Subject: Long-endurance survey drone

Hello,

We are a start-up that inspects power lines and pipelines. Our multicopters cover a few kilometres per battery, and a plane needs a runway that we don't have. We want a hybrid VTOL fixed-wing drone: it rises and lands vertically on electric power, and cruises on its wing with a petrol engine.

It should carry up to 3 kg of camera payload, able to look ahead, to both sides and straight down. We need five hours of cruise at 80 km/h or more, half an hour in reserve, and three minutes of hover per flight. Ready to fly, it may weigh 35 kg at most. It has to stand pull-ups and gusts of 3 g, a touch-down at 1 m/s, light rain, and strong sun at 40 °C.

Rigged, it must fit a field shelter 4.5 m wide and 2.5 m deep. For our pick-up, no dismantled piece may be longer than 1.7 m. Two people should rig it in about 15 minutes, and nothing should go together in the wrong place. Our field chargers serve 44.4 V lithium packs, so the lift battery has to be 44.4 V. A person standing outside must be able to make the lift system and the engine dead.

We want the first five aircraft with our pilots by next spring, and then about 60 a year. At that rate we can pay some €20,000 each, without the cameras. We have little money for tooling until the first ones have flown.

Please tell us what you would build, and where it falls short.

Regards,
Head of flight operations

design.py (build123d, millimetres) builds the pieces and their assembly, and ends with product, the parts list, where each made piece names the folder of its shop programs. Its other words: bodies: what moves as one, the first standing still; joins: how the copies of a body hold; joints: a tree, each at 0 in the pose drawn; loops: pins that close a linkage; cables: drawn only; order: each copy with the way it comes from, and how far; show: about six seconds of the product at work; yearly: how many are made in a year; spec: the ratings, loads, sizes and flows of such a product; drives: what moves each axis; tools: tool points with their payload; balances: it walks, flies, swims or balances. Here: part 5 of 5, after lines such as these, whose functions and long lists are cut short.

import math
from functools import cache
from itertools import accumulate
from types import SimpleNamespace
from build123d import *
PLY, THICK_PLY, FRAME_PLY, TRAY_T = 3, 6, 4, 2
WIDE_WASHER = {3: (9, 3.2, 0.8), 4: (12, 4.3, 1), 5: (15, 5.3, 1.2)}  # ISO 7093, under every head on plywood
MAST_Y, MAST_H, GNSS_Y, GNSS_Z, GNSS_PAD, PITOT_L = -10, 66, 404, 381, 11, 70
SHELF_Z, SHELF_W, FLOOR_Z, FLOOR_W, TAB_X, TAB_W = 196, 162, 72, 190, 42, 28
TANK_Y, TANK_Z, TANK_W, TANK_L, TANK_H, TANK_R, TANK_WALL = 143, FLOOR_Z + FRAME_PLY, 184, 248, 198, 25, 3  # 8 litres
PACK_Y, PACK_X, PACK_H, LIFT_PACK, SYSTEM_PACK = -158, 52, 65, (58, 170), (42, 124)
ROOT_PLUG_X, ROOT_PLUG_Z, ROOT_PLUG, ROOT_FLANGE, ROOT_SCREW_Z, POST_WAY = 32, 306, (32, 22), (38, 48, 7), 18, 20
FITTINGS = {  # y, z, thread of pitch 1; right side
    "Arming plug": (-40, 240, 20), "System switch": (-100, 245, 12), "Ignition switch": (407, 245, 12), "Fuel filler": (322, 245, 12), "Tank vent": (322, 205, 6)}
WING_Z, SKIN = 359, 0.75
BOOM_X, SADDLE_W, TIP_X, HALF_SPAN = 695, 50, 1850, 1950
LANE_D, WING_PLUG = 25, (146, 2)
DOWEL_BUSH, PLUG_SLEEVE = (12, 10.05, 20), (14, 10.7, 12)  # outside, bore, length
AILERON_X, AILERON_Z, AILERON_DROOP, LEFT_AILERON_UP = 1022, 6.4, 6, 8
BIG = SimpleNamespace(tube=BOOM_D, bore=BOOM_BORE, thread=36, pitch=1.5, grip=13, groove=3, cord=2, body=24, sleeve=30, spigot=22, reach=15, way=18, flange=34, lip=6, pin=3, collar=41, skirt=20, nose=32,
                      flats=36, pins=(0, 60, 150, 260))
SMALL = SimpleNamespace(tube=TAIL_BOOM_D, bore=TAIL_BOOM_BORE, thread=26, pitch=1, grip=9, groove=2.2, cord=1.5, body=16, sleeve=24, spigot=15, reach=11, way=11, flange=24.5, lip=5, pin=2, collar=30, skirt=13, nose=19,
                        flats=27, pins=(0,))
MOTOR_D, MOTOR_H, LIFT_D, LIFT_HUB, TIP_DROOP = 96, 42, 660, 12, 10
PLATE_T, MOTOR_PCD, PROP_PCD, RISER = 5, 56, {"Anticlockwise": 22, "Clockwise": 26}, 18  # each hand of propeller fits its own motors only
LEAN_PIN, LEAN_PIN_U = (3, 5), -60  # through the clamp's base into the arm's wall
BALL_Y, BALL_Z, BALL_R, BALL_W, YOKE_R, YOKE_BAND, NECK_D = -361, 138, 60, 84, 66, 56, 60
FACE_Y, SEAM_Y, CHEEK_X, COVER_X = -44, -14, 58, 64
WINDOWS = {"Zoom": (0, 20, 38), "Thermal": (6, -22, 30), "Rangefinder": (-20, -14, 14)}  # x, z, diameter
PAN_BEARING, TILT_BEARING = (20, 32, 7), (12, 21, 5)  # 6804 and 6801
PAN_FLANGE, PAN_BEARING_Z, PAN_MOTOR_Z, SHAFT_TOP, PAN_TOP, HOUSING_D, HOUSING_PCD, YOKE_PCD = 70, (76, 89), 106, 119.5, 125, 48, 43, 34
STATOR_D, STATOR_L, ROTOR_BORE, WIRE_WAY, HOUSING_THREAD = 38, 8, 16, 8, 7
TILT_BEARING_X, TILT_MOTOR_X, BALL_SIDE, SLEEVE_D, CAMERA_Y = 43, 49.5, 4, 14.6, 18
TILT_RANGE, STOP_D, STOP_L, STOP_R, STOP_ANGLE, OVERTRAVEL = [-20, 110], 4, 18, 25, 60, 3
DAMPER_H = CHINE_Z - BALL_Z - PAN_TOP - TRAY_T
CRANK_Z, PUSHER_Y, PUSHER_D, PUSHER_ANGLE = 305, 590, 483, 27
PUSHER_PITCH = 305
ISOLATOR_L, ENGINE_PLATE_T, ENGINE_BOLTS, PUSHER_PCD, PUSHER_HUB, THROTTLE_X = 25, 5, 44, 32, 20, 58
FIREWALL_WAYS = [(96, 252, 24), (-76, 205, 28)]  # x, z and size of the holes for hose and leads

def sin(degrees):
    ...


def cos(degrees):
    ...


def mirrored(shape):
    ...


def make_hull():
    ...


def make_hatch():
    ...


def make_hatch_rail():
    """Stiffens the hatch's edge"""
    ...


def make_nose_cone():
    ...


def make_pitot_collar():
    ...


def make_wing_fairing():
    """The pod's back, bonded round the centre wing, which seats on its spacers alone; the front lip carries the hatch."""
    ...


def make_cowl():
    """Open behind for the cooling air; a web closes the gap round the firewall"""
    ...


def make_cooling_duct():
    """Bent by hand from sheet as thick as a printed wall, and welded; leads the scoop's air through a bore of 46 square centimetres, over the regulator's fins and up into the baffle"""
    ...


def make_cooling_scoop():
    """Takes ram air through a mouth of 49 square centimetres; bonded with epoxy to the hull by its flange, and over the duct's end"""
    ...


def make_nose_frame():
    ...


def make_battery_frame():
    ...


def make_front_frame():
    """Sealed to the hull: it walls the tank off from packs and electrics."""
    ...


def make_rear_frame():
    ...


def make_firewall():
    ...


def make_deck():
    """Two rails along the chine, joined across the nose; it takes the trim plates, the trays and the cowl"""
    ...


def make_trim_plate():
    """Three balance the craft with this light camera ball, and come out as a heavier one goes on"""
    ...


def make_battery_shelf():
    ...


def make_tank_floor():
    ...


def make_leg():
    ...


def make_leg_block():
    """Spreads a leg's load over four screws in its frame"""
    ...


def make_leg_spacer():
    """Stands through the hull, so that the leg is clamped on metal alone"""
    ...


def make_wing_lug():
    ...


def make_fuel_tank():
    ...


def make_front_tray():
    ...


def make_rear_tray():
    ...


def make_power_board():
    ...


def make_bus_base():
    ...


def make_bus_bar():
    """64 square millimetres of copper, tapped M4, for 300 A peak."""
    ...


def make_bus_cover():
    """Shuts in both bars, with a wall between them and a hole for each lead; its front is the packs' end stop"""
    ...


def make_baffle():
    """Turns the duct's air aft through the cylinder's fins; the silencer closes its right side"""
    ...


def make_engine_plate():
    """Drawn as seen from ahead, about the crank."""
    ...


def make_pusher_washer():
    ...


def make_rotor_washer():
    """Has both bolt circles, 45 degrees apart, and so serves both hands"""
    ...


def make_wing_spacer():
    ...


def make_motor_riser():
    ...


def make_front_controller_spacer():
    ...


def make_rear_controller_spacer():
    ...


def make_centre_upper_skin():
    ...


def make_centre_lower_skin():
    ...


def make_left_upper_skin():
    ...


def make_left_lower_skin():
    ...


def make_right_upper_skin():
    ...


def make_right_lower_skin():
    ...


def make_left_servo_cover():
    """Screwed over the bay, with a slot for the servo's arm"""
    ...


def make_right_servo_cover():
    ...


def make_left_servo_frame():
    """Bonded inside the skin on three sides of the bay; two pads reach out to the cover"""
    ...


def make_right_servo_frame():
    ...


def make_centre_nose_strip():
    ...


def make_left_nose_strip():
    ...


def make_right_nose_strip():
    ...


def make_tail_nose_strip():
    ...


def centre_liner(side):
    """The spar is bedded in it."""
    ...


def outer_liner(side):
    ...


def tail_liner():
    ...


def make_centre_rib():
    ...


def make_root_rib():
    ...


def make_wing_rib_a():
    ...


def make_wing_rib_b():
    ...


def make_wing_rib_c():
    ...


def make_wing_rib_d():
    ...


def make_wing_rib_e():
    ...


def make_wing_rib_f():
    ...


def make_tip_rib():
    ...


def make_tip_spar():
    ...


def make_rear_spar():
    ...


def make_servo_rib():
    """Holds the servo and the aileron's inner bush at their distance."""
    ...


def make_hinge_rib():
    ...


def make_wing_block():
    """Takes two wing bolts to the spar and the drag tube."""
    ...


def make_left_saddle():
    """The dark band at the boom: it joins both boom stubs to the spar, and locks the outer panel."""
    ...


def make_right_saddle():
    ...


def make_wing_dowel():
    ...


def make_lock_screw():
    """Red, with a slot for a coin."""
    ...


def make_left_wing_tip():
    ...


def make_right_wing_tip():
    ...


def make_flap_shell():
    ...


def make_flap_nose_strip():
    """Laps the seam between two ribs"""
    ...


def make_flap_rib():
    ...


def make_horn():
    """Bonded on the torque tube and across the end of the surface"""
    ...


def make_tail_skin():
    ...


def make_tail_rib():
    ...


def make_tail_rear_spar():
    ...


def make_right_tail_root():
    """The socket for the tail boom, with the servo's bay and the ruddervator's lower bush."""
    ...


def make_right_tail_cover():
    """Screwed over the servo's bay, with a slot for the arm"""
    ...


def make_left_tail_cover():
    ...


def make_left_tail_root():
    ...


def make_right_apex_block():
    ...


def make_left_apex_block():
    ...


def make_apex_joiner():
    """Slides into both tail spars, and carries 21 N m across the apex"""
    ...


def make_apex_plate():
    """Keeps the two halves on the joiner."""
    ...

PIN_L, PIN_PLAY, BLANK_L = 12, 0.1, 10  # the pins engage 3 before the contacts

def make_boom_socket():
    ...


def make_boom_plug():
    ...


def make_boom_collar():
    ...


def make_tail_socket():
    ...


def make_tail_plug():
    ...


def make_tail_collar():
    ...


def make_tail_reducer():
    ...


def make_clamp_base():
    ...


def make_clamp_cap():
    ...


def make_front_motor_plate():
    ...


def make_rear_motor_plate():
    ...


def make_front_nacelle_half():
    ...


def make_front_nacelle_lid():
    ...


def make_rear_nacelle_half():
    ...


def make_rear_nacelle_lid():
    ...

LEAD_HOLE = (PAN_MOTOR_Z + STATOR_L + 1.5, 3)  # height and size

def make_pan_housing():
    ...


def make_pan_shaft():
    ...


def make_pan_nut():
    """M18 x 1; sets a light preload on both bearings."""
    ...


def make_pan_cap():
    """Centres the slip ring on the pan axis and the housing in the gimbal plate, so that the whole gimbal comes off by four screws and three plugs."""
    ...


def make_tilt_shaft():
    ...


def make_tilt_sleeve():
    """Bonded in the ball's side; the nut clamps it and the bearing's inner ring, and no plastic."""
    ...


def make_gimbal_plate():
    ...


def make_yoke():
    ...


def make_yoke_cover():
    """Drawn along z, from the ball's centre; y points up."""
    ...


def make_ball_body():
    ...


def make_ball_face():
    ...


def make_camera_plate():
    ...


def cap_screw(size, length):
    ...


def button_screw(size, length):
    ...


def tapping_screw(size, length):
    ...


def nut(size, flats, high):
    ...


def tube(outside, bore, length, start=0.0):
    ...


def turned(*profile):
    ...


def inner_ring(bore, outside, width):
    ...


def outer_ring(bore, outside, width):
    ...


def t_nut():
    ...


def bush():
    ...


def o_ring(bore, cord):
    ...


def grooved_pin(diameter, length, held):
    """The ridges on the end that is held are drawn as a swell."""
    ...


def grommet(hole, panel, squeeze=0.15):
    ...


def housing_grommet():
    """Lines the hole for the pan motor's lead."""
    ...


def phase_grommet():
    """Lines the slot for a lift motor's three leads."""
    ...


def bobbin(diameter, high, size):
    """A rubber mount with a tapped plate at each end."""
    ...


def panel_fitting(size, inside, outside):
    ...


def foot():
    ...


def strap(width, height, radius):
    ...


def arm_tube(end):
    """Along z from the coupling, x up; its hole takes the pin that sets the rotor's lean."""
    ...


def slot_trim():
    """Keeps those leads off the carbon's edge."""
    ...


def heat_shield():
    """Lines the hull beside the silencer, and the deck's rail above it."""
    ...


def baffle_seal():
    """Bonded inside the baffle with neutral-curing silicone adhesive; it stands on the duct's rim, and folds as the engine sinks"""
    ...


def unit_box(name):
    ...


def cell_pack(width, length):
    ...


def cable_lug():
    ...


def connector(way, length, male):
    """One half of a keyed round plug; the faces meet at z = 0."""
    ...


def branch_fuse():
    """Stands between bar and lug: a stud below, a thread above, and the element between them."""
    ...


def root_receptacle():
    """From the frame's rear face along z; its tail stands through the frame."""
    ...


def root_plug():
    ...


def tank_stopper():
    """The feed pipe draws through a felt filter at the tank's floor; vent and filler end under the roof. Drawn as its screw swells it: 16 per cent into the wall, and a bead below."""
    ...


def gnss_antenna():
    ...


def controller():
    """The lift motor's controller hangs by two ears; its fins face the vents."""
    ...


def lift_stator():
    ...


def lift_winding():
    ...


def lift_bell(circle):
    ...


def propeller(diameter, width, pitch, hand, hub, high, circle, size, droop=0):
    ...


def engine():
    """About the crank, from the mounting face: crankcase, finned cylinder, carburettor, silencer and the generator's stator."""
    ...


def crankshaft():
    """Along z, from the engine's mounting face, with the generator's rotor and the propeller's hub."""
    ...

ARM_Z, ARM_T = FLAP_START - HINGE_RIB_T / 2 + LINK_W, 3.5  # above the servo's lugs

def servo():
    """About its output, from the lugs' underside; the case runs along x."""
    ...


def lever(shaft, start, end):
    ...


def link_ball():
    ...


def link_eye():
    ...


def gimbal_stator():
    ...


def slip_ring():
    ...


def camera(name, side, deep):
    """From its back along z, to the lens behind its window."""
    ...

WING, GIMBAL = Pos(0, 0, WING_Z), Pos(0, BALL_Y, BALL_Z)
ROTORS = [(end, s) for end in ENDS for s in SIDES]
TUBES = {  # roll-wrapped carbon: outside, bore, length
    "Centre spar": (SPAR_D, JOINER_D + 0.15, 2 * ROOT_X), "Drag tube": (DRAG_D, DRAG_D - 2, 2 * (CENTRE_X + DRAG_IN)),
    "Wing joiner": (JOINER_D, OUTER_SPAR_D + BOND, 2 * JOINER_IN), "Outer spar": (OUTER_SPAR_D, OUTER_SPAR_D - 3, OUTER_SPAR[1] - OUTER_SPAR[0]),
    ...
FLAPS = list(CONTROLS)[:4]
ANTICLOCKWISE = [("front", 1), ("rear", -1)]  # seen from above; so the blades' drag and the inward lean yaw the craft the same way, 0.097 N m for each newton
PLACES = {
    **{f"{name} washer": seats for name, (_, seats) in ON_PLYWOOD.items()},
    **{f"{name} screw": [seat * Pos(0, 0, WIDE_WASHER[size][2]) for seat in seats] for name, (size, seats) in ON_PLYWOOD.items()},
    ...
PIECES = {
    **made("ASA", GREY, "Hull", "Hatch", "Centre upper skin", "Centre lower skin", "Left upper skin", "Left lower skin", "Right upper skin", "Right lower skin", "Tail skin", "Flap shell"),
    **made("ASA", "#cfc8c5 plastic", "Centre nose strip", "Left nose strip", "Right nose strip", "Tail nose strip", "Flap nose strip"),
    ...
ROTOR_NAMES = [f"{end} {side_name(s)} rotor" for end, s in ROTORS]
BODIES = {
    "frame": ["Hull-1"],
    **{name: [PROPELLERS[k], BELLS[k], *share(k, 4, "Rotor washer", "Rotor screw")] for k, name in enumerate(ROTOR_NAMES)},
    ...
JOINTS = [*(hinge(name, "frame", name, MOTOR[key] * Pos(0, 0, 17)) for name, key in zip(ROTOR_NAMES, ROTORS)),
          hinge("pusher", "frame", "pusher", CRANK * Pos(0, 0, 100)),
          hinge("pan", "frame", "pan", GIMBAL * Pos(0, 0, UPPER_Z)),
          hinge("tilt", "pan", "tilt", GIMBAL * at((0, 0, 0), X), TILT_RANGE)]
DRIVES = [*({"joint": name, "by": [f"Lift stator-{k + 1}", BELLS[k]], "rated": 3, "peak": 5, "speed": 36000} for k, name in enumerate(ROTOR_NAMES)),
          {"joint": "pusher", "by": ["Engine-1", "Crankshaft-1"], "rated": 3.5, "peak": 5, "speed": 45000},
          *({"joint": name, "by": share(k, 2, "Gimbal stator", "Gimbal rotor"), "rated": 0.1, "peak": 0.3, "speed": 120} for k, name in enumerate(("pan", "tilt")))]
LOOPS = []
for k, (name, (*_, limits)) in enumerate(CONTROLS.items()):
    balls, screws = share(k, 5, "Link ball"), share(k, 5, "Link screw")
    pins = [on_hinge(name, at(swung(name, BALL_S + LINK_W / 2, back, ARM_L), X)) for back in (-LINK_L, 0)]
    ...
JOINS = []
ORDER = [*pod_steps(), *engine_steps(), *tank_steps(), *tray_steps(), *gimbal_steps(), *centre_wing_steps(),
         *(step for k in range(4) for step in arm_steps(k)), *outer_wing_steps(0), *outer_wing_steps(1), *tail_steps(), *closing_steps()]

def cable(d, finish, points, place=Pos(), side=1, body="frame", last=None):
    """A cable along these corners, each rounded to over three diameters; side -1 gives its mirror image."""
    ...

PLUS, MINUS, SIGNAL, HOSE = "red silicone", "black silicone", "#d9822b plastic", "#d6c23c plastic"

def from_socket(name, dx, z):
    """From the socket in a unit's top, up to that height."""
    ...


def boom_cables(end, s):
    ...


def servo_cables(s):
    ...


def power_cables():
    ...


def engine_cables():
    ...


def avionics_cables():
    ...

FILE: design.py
def gimbal_cables():
    socket = lambda name, dx, z: [Vector(p) - GIMBAL.position for p in from_socket(name, dx, BALL_Z + z)]
    groove = lambda s, y: [(s * 0.8, y, PAN_TOP - 16), (s * 0.8, y, 62.8), *((s * 62.8 * cos(t), y, 62.8 * sin(t)) for t in (76, 60, 44, 28))]
    return [cable(3, MINUS, [*socket("Gimbal controller", -1, 168), (2, 0, 168), (2, 0, PAN_TOP + TRAY_T + 18)], GIMBAL),
            cable(3, MINUS, [*socket("Video encoder", 0, 172), (-2, 0, 172), (-2, 0, PAN_TOP + TRAY_T + 18)], GIMBAL),
            cable(2, MINUS, [*socket("Gimbal controller", -5, 168), (0, -25, 168), (0, -25, 139), (0, -38, 128), (0, -38, LEAD_HOLE[0]), (0, -15, LEAD_HOLE[0])], GIMBAL),
            cable(1.5, MINUS, [*groove(1, 0), (61, 0, 15), (CHEEK_X - 0.5, 0, 13)], GIMBAL, body="pan"),
            cable(1.5, MINUS, [*groove(-1, -0.9), (-60, -0.9, 16), (-TILT_MOTOR_X - 2.5, -0.9, 14)], GIMBAL, body="pan"),
            cable(1.5, SIGNAL, [*groove(-1, 0.9), (-61, 0.9, 15), (-61, 0, 0), (-26, 0, 0), (-19, 0, 6)], GIMBAL, body="pan", last="tilt"),
            *(cable(1.5, SIGNAL, [(x, 8, 1), (x, 8, -8)], GIMBAL, body="tilt") for x in (6, -17))]


# Supply rails
#   44.4 V, 105 A in hover, 300 A for seconds: two lift packs in series, 6 AWG leads, slow 150 A fuse, battery monitor, arming plug, covered bus bars
#     the arming plug is the bars' only feed: pulled, it cuts all four rotors, with the engine running too
#     each lift motor: a slow 60 A fuse on the bar, a 10 AWG pair through root plug, wing, saddle and boom coupling, its own controller in the nacelle, three 12 AWG phase leads
#       and a three-core lead from its parking sensor, by which the controller holds the blades along the boom in cruise
#     the generator's regulator, from the packs' side through two contacts of its own in the arming plug and a 20 A fuse: it draws here to start the engine, and charges the lift packs in cruise
#   28 V, 7 A: the regulator, and the system pack through the outside system switch, each behind a fuse and a diode on the power board; the regulator's third core charges that pack at 1.5 A
#     payload, on its own fuse: the gimbal controller, which makes 12 V and 5 V for cameras, encoders and video encoder
#     pan motor and encoder: one lead from the gimbal controller; tilt motor, tilt encoder and cameras: through the slip ring, the yoke's groove and the hollow trunnion
#   12 V, 5 A, from the power board, 1.9 A taken, a fuse for each: autopilot (with airspeed sensor and satellite antenna), radio (with its mast), and the ignition unit through the outside switch that stops the engine
#   7.4 V, 5 A and 6.3 A at peak, twice, from the power board, a fuse for each servo: one side's aileron and ruddervator, 5.4 A with both stalled, and on the left the throttle's 0.4 A
# Signals
#   the autopilot's loom brings ten outputs to the power board, whose wing looms take them through the root plugs to motor controllers and servos
#   its CAN leads tell the regulator to start and to charge, aim the gimbal, and read the battery monitor, the cells and thermistors of all three packs, and the tank's level probe
#     the lift packs' CAN ports are galvanically isolated, since in series one pack's minus is the other's plus
#   video: from the cameras through the slip ring to the video encoder, and by Ethernet to the radio
# Petrol goes in at the filler, and from the tank's felt filter to the carburettor, whose pump draws it; the vent lets air follow. Two hoses bring pitot and static pressure to their sensor.
# Leads to servos, controllers, sensors and the generator have several cores, with their return, and are drawn as one; the packs' plugs, hose clips and cable ties are not drawn
CABLES = [*(c for end, s in ROTORS for c in boom_cables(end, s)), *servo_cables(1), *servo_cables(-1), *power_cables(), *engine_cables(), *avionics_cables(), *gimbal_cables()]


def spin(turns):
    return {name: 360 * turns * (1 if key in ANTICLOCKWISE else -1) for name, key in zip(ROTOR_NAMES, ROTORS)}


def surfaces(angle):
    return {f"{name} servo": angle - LEFT_AILERON_UP * (name == "left aileron") for name in FLAPS}


SHOW = [
    {"move": surfaces(18), "seconds": 0.5}, {"move": surfaces(-18), "seconds": 0.7},
    {"move": {**spin(4), **surfaces(0)}, "seconds": 1.4, "steady": True},
    {"move": {**spin(8), "pusher": 1440, "throttle servo": 35}, "seconds": 1.4, "steady": True},
    {"move": {"pusher": 2520, "pan": 120, "tilt": 80}, "seconds": 1, "steady": True},
    {"move": {"pusher": 3600, "pan": 0, "tilt": 0, "throttle servo": 0}, "seconds": 1, "steady": True}]


def placed(name, piece):
    return [place * piece for place in PLACES[name]]


if __name__ == "__main__":
    assembly = Compound(children=[
        *placed("Leg washer", tube(*WIDE_WASHER[5])),  # Leg washer
        *placed("Receptacle washer", tube(*WIDE_WASHER[3])),  # Receptacle washer
        *placed("Bus cover washer", tube(*WIDE_WASHER[3])),  # Bus cover washer
        *placed("Lug washer", tube(*WIDE_WASHER[4])),  # Lug washer
        *placed("Bus washer", tube(*WIDE_WASHER[4])),  # Bus washer
        *placed("Fuse washer", tube(*WIDE_WASHER[3])),  # Fuse washer
        *placed("Unit washer", tube(*WIDE_WASHER[3])),  # Unit washer
        *placed("Firewall washer", tube(*WIDE_WASHER[5])),  # Firewall washer
        *placed("Leg screw", cap_screw(5, 20)),  # Leg screw
        *placed("Receptacle screw", button_screw(3, 12)),  # Receptacle screw
        *placed("Bus cover screw", tapping_screw(2.9, 13)),  # Bus cover screw
        *placed("Lug screw", cap_screw(4, 16)),  # Lug screw
        *placed("Bus screw", cap_screw(4, 16)),  # Bus screw
        *placed("Fuse screw", cap_screw(3, 10)),  # Fuse screw
        *placed("Unit screw", button_screw(3, 12)),  # Unit screw
        *placed("Firewall screw", cap_screw(5, 16)),  # Firewall screw
        PLACES["Hull"][0] * make_hull(),  # Hull-1
        PLACES["Hatch"][0] * make_hatch(),  # Hatch-1
        PLACES["Nose cone"][0] * make_nose_cone(),  # Nose cone-1
        PLACES["Wing fairing"][0] * make_wing_fairing(),  # Wing fairing-1
        PLACES["Cowl"][0] * make_cowl(),  # Cowl-1
        PLACES["Nose frame"][0] * make_nose_frame(),  # Nose frame-1
        PLACES["Battery frame"][0] * make_battery_frame(),  # Battery frame-1
        PLACES["Front frame"][0] * make_front_frame(),  # Front frame-1
        PLACES["Rear frame"][0] * make_rear_frame(),  # Rear frame-1
        PLACES["Firewall"][0] * make_firewall(),  # Firewall-1
        *placed("Hatch rail", make_hatch_rail()),  # Hatch rail
        *placed("Hatch insert", tube(4, 3, 4, -4)),  # Hatch insert
        *placed("Hatch screw", button_screw(3, 6)),  # Hatch screw
        PLACES["Pitot collar"][0] * make_pitot_collar(),  # Pitot collar-1
        PLACES["Pitot tube"][0] * tube(5.9, 2, PITOT_L + 14, -14),  # Pitot tube-1
        PLACES["Mast antenna"][0] * turned((0, -9), (4.05, -9), (4.05, 0), (6.5, 0), (6.5, 10), (5.5, 12), (5, MAST_H), (3, MAST_H + 2), (0, MAST_H + 2)),  # Mast antenna-1
        PLACES["Satellite antenna"][0] * gnss_antenna(),  # Satellite antenna-1
        *placed("Antenna screw", cap_screw(3, 16)),  # Antenna screw
        *placed("Cowl screw", cap_screw(3, 8)),  # Cowl screw
        PLACES["Cooling duct"][0] * make_cooling_duct(),  # Cooling duct-1
        PLACES["Cooling scoop"][0] * make_cooling_scoop(),  # Cooling scoop-1
        PLACES["Arming plug"][0] * panel_fitting(FITTINGS["Arming plug"][2], 20, 10),  # Arming plug-1
        PLACES["System switch"][0] * panel_fitting(FITTINGS["System switch"][2], 20, 5),  # System switch-1
        PLACES["Ignition switch"][0] * panel_fitting(FITTINGS["Ignition switch"][2], 20, 5),  # Ignition switch-1
        PLACES["Fuel filler"][0] * panel_fitting(FITTINGS["Fuel filler"][2], 20, 4),  # Fuel filler-1
        PLACES["Tank vent"][0] * panel_fitting(FITTINGS["Tank vent"][2], 20, 8),  # Tank vent-1
        PLACES["Arming plug nut"][0] * nut(20, 30, 10),  # Arming plug nut-1
        PLACES["System switch nut"][0] * nut(12, 18, 6),  # System switch nut-1
        PLACES["Ignition switch nut"][0] * nut(12, 18, 6),  # Ignition switch nut-1
        PLACES["Fuel filler nut"][0] * nut(12, 18, 6),  # Fuel filler nut-1
        PLACES["Tank vent nut"][0] * nut(6, 10, 3),  # Tank vent nut-1
        PLACES["Heat shield"][0] * heat_shield(),  # Heat shield-1
        PLACES["Hose grommet"][0] * grommet(FIREWALL_WAYS[0][2], THICK_PLY),  # Hose grommet-1
        PLACES["Lead grommet"][0] * grommet(FIREWALL_WAYS[1][2], THICK_PLY),  # Lead grommet-1
        PLACES["Frame grommet"][0] * grommet(POST_WAY, THICK_PLY, 0.5),  # Frame grommet-1
        *placed("Trim plate", make_trim_plate()),  # Trim plate
        *placed("Trim screw", cap_screw(3, 35)),  # Trim screw
        PLACES["Deck"][0] * make_deck(),  # Deck-1
        *placed("Deck nut", t_nut()),  # Deck nut
        PLACES["Battery shelf"][0] * make_battery_shelf(),  # Battery shelf-1
        PLACES["Tank floor"][0] * make_tank_floor(),  # Tank floor-1
        *placed("Leg", make_leg()),  # Leg
        *placed("Foot", foot()),  # Foot
        *placed("Foot screw", button_screw(4, 10)),  # Foot screw
        *placed("Leg block", make_leg_block()),  # Leg block
        *placed("Leg spacer", make_leg_spacer()),  # Leg spacer
        *placed("Leg bolt", button_screw(6, 45)),  # Leg bolt
        *placed("Wing lug", make_wing_lug()),  # Wing lug
        *placed("Wing spacer", make_wing_spacer()),  # Wing spacer
        *placed("Wing bolt", cap_screw(6, 50)),  # Wing bolt
        PLACES["Fuel tank"][0] * make_fuel_tank(),  # Fuel tank-1
        PLACES["Tank stopper"][0] * tank_stopper(),  # Tank stopper-1
        *placed("Tank strap", strap(TANK_W, TANK_H + FRAME_PLY, TANK_R)),  # Tank strap
        *placed("Lift pack", cell_pack(*LIFT_PACK)),  # Lift pack
        PLACES["System pack"][0] * cell_pack(*SYSTEM_PACK),  # System pack-1

        *placed("Pack strap", strap(SHELF_W + 0.4, PACK_H + FRAME_PLY, 0.2)),  # Pack strap
        PLACES["System strap"][0] * strap(SYSTEM_PACK[0], PACK_H + FRAME_PLY, 0.2),  # System strap-1
        PLACES["Bus base"][0] * make_bus_base(),  # Bus base-1
        *placed("Bus bar", make_bus_bar()),  # Bus bar
        *placed("Cable lug", cable_lug()),  # Cable lug
        *placed("Terminal screw", cap_screw(4, 6)),  # Terminal screw
        *placed("Branch fuse", branch_fuse()),  # Branch fuse
        PLACES["Bus cover"][0] * make_bus_cover(),  # Bus cover-1
        *placed("Root receptacle", root_receptacle()),  # Root receptacle
        *placed("Root plug", root_plug()),  # Root plug
        PLACES["Autopilot"][0] * unit_box("Autopilot"),  # Autopilot-1
        PLACES["Airspeed sensor"][0] * unit_box("Airspeed sensor"),  # Airspeed sensor-1
        PLACES["Gimbal controller"][0] * unit_box("Gimbal controller"),  # Gimbal controller-1
        PLACES["Radio"][0] * unit_box("Radio"),  # Radio-1
        PLACES["Video encoder"][0] * unit_box("Video encoder"),  # Video encoder-1
        PLACES["Battery monitor"][0] * unit_box("Battery monitor"),  # Battery monitor-1
        PLACES["Starter fuse"][0] * unit_box("Starter fuse"),  # Starter fuse-1
        PLACES["Lift fuse"][0] * unit_box("Lift fuse"),  # Lift fuse-1
        PLACES["Generator regulator"][0] * unit_box("Generator regulator"),  # Generator regulator-1
        PLACES["Ignition unit"][0] * unit_box("Ignition unit"),  # Ignition unit-1
        *placed("Avionics screw", button_screw(3, 8)),  # Avionics screw
        PLACES["Front tray"][0] * make_front_tray(),  # Front tray-1
        PLACES["Rear tray"][0] * make_rear_tray(),  # Rear tray-1
        *placed("Tray screw", button_screw(3, 6)),  # Tray screw
        *placed("Board post", tube(4.2, 3, 8)),  # Board post
        PLACES["Power board"][0] * make_power_board(),  # Power board-1
        *placed("Board screw", button_screw(3, 6)),  # Board screw
        PLACES["Engine plate"][0] * make_engine_plate(),  # Engine plate-1
        PLACES["Baffle"][0] * make_baffle(),  # Baffle-1
        PLACES["Baffle seal"][0] * baffle_seal(),  # Baffle seal-1
        *placed("Isolator", bobbin(20, ISOLATOR_L, 5)),  # Isolator
        *placed("Isolator screw", cap_screw(5, 12)),  # Isolator screw
        PLACES["Engine"][0] * engine(),  # Engine-1
        *placed("Engine screw", cap_screw(5, 16)),  # Engine screw
        PLACES["Crankshaft"][0] * crankshaft(),  # Crankshaft-1
        PLACES["Throttle lever"][0] * lever(5, ARM_Z, 45.9),  # Throttle lever-1
        PLACES["Pusher propeller"][0] * propeller(PUSHER_D, 40, PUSHER_PITCH, -1, 50, PUSHER_HUB, PUSHER_PCD, 5),  # Pusher propeller-1
        PLACES["Pusher washer"][0] * make_pusher_washer(),  # Pusher washer-1
        *placed("Pusher screw", cap_screw(5, 35)),  # Pusher screw
        PLACES["Centre upper skin"][0] * make_centre_upper_skin(),  # Centre upper skin-1
        PLACES["Centre lower skin"][0] * make_centre_lower_skin(),  # Centre lower skin-1
        *placed("Centre upper liner", centre_liner(1)),  # Centre upper liner
        *placed("Centre lower liner", centre_liner(-1)),  # Centre lower liner
        *placed("Centre nose strip", make_centre_nose_strip()),  # Centre nose strip
        PLACES["Centre spar"][0] * tube(*TUBES["Centre spar"]),  # Centre spar-1
        PLACES["Drag tube"][0] * tube(*TUBES["Drag tube"]),  # Drag tube-1
        *placed("Wing block", make_wing_block()),  # Wing block
        *placed("Centre rib", make_centre_rib()),  # Centre rib
        *placed("Wing grommet", grommet(LANE_D, SKIN)),  # Wing grommet
        PLACES["Left saddle"][0] * make_left_saddle(),  # Left saddle-1
        PLACES["Right saddle"][0] * make_right_saddle(),  # Right saddle-1
        *placed("Lock screw", make_lock_screw()),  # Lock screw
        *placed("Dowel bush", tube(*DOWEL_BUSH)),  # Dowel bush
        *placed("Plug sleeve", tube(*PLUG_SLEEVE)),  # Plug sleeve
        PLACES["Left upper skin"][0] * make_left_upper_skin(),  # Left upper skin-1
        PLACES["Left lower skin"][0] * make_left_lower_skin(),  # Left lower skin-1
        PLACES["Left upper liner"][0] * outer_liner(1),  # Left upper liner-1
        PLACES["Left lower liner"][0] * outer_liner(-1),  # Left lower liner-1
        PLACES["Left nose strip"][0] * make_left_nose_strip(),  # Left nose strip-1
        PLACES["Left servo cover"][0] * make_left_servo_cover(),  # Left servo cover-1
        PLACES["Left servo frame"][0] * make_left_servo_frame(),  # Left servo frame-1
        PLACES["Right upper skin"][0] * make_right_upper_skin(),  # Right upper skin-1
        PLACES["Right lower skin"][0] * make_right_lower_skin(),  # Right lower skin-1
        PLACES["Right upper liner"][0] * mirrored(outer_liner(1)),  # Right upper liner-1
        PLACES["Right lower liner"][0] * mirrored(outer_liner(-1)),  # Right lower liner-1
        PLACES["Right nose strip"][0] * make_right_nose_strip(),  # Right nose strip-1
        PLACES["Right servo cover"][0] * make_right_servo_cover(),  # Right servo cover-1
        PLACES["Right servo frame"][0] * make_right_servo_frame(),  # Right servo frame-1
        *placed("Bay screw", tapping_screw(2.2, 6.5)),  # Bay screw
        *placed("Root rib", make_root_rib()),  # Root rib
        *placed("Wing rib A", make_wing_rib_a()),  # Wing rib A
        *placed("Wing rib B", make_wing_rib_b()),  # Wing rib B
        *placed("Wing rib C", make_wing_rib_c()),  # Wing rib C
        *placed("Wing rib D", make_wing_rib_d()),  # Wing rib D
        *placed("Wing rib E", make_wing_rib_e()),  # Wing rib E
        *placed("Wing rib F", make_wing_rib_f()),  # Wing rib F
        *placed("Tip rib", make_tip_rib()),  # Tip rib
        *placed("Wing joiner", tube(*TUBES["Wing joiner"])),  # Wing joiner
        *placed("Outer spar", tube(*TUBES["Outer spar"])),  # Outer spar
        *placed("Tip spar", make_tip_spar()),  # Tip spar
        *placed("Rear spar", make_rear_spar()),  # Rear spar
        *placed("Servo rib", make_servo_rib()),  # Servo rib
        *placed("Hinge rib", make_hinge_rib()),  # Hinge rib
        *placed("Wing dowel", make_wing_dowel()),  # Wing dowel
        PLACES["Left wing tip"][0] * make_left_wing_tip(),  # Left wing tip-1
        PLACES["Right wing tip"][0] * make_right_wing_tip(),  # Right wing tip-1
        *placed("Flap shell", make_flap_shell()),  # Flap shell
        *placed("Flap nose strip", make_flap_nose_strip()),  # Flap nose strip
        *placed("Flap rib", make_flap_rib()),  # Flap rib
        *placed("Horn", make_horn()),  # Horn
        *placed("Torque tube", tube(*TUBES["Torque tube"])),  # Torque tube
        *placed("Hinge bush", bush()),  # Hinge bush
        *placed("Servo", servo()),  # Servo
        *placed("Servo arm", lever(6, 0.1, ARM_Z + 1)),  # Servo arm
        *placed("Servo screw", cap_screw(3, 6)),  # Servo screw
        *placed("Tail servo screw", tapping_screw(2.9, 9.5)),  # Tail servo screw
        *placed("Link ball", link_ball()),  # Link ball
        *placed("Link eye", link_eye()),  # Link eye
        *placed("Pushrod", tube(3, 0, 65, -65)),  # Pushrod
        *placed("Link screw", cap_screw(3, 8)),  # Link screw
        *placed("Tail skin", make_tail_skin()),  # Tail skin
        *placed("Tail liner", tail_liner()),  # Tail liner
        *placed("Tail nose strip", make_tail_nose_strip()),  # Tail nose strip
        *placed("Tail rib", make_tail_rib()),  # Tail rib
        *placed("Tail rear spar", make_tail_rear_spar()),  # Tail rear spar
        *placed("Tail spar", tube(*TUBES["Tail spar"])),  # Tail spar
        PLACES["Left tail root"][0] * make_left_tail_root(),  # Left tail root-1
        PLACES["Right tail root"][0] * make_right_tail_root(),  # Right tail root-1
        PLACES["Left tail cover"][0] * make_left_tail_cover(),  # Left tail cover-1
        PLACES["Right tail cover"][0] * make_right_tail_cover(),  # Right tail cover-1
        PLACES["Left apex block"][0] * make_left_apex_block(),  # Left apex block-1
        PLACES["Right apex block"][0] * make_right_apex_block(),  # Right apex block-1
        *placed("Apex insert", tube(5, 4, 6, -6)),  # Apex insert
        PLACES["Apex joiner"][0] * make_apex_joiner(),  # Apex joiner-1
        PLACES["Apex plate"][0] * make_apex_plate(),  # Apex plate-1
        *placed("Apex screw", button_screw(4, 8)),  # Apex screw
        *placed("Boom socket", make_boom_socket()),  # Boom socket
        *placed("Boom plug", make_boom_plug()),  # Boom plug
        *placed("Boom collar", make_boom_collar()),  # Boom collar
        *placed("Tail socket", make_tail_socket()),  # Tail socket
        *placed("Tail plug", make_tail_plug()),  # Tail plug
        *placed("Tail collar", make_tail_collar()),  # Tail collar
        *placed("Boom ring", o_ring(33, BIG.cord)),  # Boom ring
        *placed("Tail ring", o_ring(24, SMALL.cord)),  # Tail ring
        *placed("Boom pin", grooved_pin(BIG.pin, PIN_L, BIG.lip - 2)),  # Boom pin
        *placed("Blanking pin", tube(BIG.pin, 0, BLANK_L)),  # Blanking pin
        *placed("Tail pin", grooved_pin(SMALL.pin, PIN_L, SMALL.lip - 2)),  # Tail pin
        *placed("Power plug", connector(BIG.way, 14, True)),  # Power plug
        *placed("Power receptacle", connector(BIG.way, 16, False)),  # Power receptacle
        *placed("Signal plug", connector(SMALL.way, 11, True)),  # Signal plug
        *placed("Signal receptacle", connector(SMALL.way, 12, False)),  # Signal receptacle
        *placed("Front stub", tube(*TUBES["Front stub"])),  # Front stub
        *placed("Rear stub", tube(*TUBES["Rear stub"])),  # Rear stub
        *placed("Front arm", arm_tube("front")),  # Front arm
        *placed("Rear arm", arm_tube("rear")),  # Rear arm
        *placed("Slot trim", slot_trim()),  # Slot trim
        *placed("Tail reducer", make_tail_reducer()),  # Tail reducer
        *placed("Tail stub", tube(*TUBES["Tail stub"])),  # Tail stub
        *placed("Tail boom", tube(*TUBES["Tail boom"])),  # Tail boom
        *placed("Clamp base", make_clamp_base()),  # Clamp base
        *placed("Clamp cap", make_clamp_cap()),  # Clamp cap
        *placed("Lean pin", tube(LEAN_PIN[0], 0, LEAN_PIN[1])),  # Lean pin
        *placed("Clamp screw", cap_screw(4, 16)),  # Clamp screw
        *placed("Front motor plate", make_front_motor_plate()),  # Front motor plate
        *placed("Rear motor plate", make_rear_motor_plate()),  # Rear motor plate
        *placed("Plate screw", cap_screw(4, 12)),  # Plate screw
        *placed("Phase grommet", phase_grommet()),  # Phase grommet
        *placed("Motor riser", make_motor_riser()),  # Motor riser
        *placed("Front motor screw", cap_screw(4, 30)),  # Front motor screw
        *placed("Rear motor screw", cap_screw(4, 12)),  # Rear motor screw
        *placed("Lift stator", lift_stator()),  # Lift stator
        *placed("Lift winding", lift_winding()),  # Lift winding
        *placed("Lift bearing", tube(21, 12.05, 5)),  # Lift bearing
        *placed("Anticlockwise lift bell", lift_bell(PROP_PCD["Anticlockwise"])),  # Anticlockwise lift bell
        *placed("Clockwise lift bell", lift_bell(PROP_PCD["Clockwise"])),  # Clockwise lift bell
        *placed("Anticlockwise propeller", propeller(LIFT_D, 58, 216, 1, 36, LIFT_HUB, PROP_PCD["Anticlockwise"], 3, TIP_DROOP)),  # Anticlockwise propeller
        *placed("Clockwise propeller", propeller(LIFT_D, 58, 216, -1, 36, LIFT_HUB, PROP_PCD["Clockwise"], 3, TIP_DROOP)),  # Clockwise propeller
        *placed("Rotor washer", make_rotor_washer()),  # Rotor washer
        *placed("Rotor screw", cap_screw(3, 20)),  # Rotor screw
        *placed("Lift controller", controller()),  # Lift controller
        *placed("Front controller spacer", make_front_controller_spacer()),  # Front controller spacer
        *placed("Rear controller spacer", make_rear_controller_spacer()),  # Rear controller spacer
        *placed("Front controller screw", cap_screw(4, 12)),  # Front controller screw
        *placed("Rear controller screw", cap_screw(4, 45)),  # Rear controller screw
        *placed("Front nacelle half", make_front_nacelle_half()),  # Front nacelle half
        *placed("Front nacelle lid", make_front_nacelle_lid()),  # Front nacelle lid
        *placed("Rear nacelle half", make_rear_nacelle_half()),  # Rear nacelle half
        *placed("Rear nacelle lid", make_rear_nacelle_lid()),  # Rear nacelle lid
        *placed("Nacelle screw", tapping_screw(2.9, 9.5)),  # Nacelle screw
        PLACES["Pan housing"][0] * make_pan_housing(),  # Pan housing-1
        PLACES["Pan shaft"][0] * make_pan_shaft(),  # Pan shaft-1
        PLACES["Yoke"][0] * make_yoke(),  # Yoke-1
        PLACES["Ball body"][0] * make_ball_body(),  # Ball body-1
        PLACES["Ball face"][0] * make_ball_face(),  # Ball face-1
        *placed("Pan bearing inner ring", inner_ring(*PAN_BEARING)),  # Pan bearing inner ring
        *placed("Pan bearing outer ring", outer_ring(*PAN_BEARING)),  # Pan bearing outer ring
        *placed("Tilt bearing inner ring", inner_ring(*TILT_BEARING)),  # Tilt bearing inner ring
        *placed("Tilt bearing outer ring", outer_ring(*TILT_BEARING)),  # Tilt bearing outer ring
        PLACES["Pan nut"][0] * make_pan_nut(),  # Pan nut-1
        PLACES["Pan cap"][0] * make_pan_cap(),  # Pan cap-1
        PLACES["Housing grommet"][0] * housing_grommet(),  # Housing grommet-1
        *placed("Gimbal stator", gimbal_stator()),  # Gimbal stator
        *placed("Gimbal rotor", tube(22, ROTOR_BORE, STATOR_L - 0.5)),  # Gimbal rotor
        *placed("Encoder reader", tube(STATOR_D - 0.04, 24.6, 2.5)),  # Encoder reader
        *placed("Encoder ring", tube(24, ROTOR_BORE, 2.5)),  # Encoder ring
        PLACES["Gimbal plate"][0] * make_gimbal_plate(),  # Gimbal plate-1
        *placed("Housing screw", cap_screw(2.5, 8)),  # Housing screw
        *placed("Gimbal damper", bobbin(15, DAMPER_H, 3)),  # Gimbal damper
        *placed("Damper screw", button_screw(3, 6)),  # Damper screw
        PLACES["Slip ring"][0] * slip_ring(),  # Slip ring-1
        PLACES["Slip ring rotor"][0] * tube(WIRE_WAY - 0.04, 0, 29.9, -18),  # Slip ring rotor-1
        *placed("Slip ring screw", cap_screw(2, 6)),  # Slip ring screw
        *placed("Yoke screw", cap_screw(3, 8)),  # Yoke screw
        *placed("Tilt shaft", make_tilt_shaft()),  # Tilt shaft
        *placed("Tilt sleeve", make_tilt_sleeve()),  # Tilt sleeve
        *placed("Tilt nut", nut(12, 18, 6)),  # Tilt nut
        PLACES["Stop pin"][0] * tube(STOP_D, 0, STOP_L),  # Stop pin-1
        *placed("Yoke cover", make_yoke_cover()),  # Yoke cover
        *placed("Cover screw", tapping_screw(2.2, 6.5)),  # Cover screw
        *placed("Ball screw", tapping_screw(2.9, 9.5)),  # Ball screw
        PLACES["Camera plate"][0] * make_camera_plate(),  # Camera plate-1
        *placed("Camera plate screw", tapping_screw(2.9, 9.5)),  # Camera plate screw
        PLACES["Zoom core"][0] * camera("Zoom", 38, 38),  # Zoom core-1
        PLACES["Thermal core"][0] * camera("Thermal", 28, 28),  # Thermal core-1
        PLACES["Rangefinder core"][0] * camera("Rangefinder", 12, 30),  # Rangefinder core-1
        *placed("Camera screw", cap_screw(2.5, 6)),  # Camera screw
        PLACES["Zoom window"][0] * tube(WINDOWS["Zoom"][2] + 0.2, 0, 2),  # Zoom window-1
        PLACES["Thermal window"][0] * tube(WINDOWS["Thermal"][2] + 0.2, 0, 2),  # Thermal window-1
        PLACES["Rangefinder window"][0] * tube(WINDOWS["Rangefinder"][2] + 0.2, 0, 2),  # Rangefinder window-1
    ])

product = {
    "name": "Hybrid VTOL fixed-wing drone",
    "yearly": 60,
    "pieces": PIECES,
    "bodies": BODIES,
    "joins": JOINS,
    "joints": JOINTS,
    "loops": LOOPS,
    "drives": DRIVES,
    "tools": [{"on": "Gimbal plate-1", "at": [0, BALL_Y, BALL_Z], "payload_kg": 2}],  # the nose mount takes 3 kg, of which this ball is one
    "balances": True,
    "cables": CABLES,
    "order": ORDER,
    "show": SHOW,
    "spec": {"size": [2 * HALF_SPAN, None, None], "grams": 23500, "volts": 44.4},  # an estimate: 30 kg at take-off, less 5.5 kg of fuel and 1 kg of payload that is not fitted
}
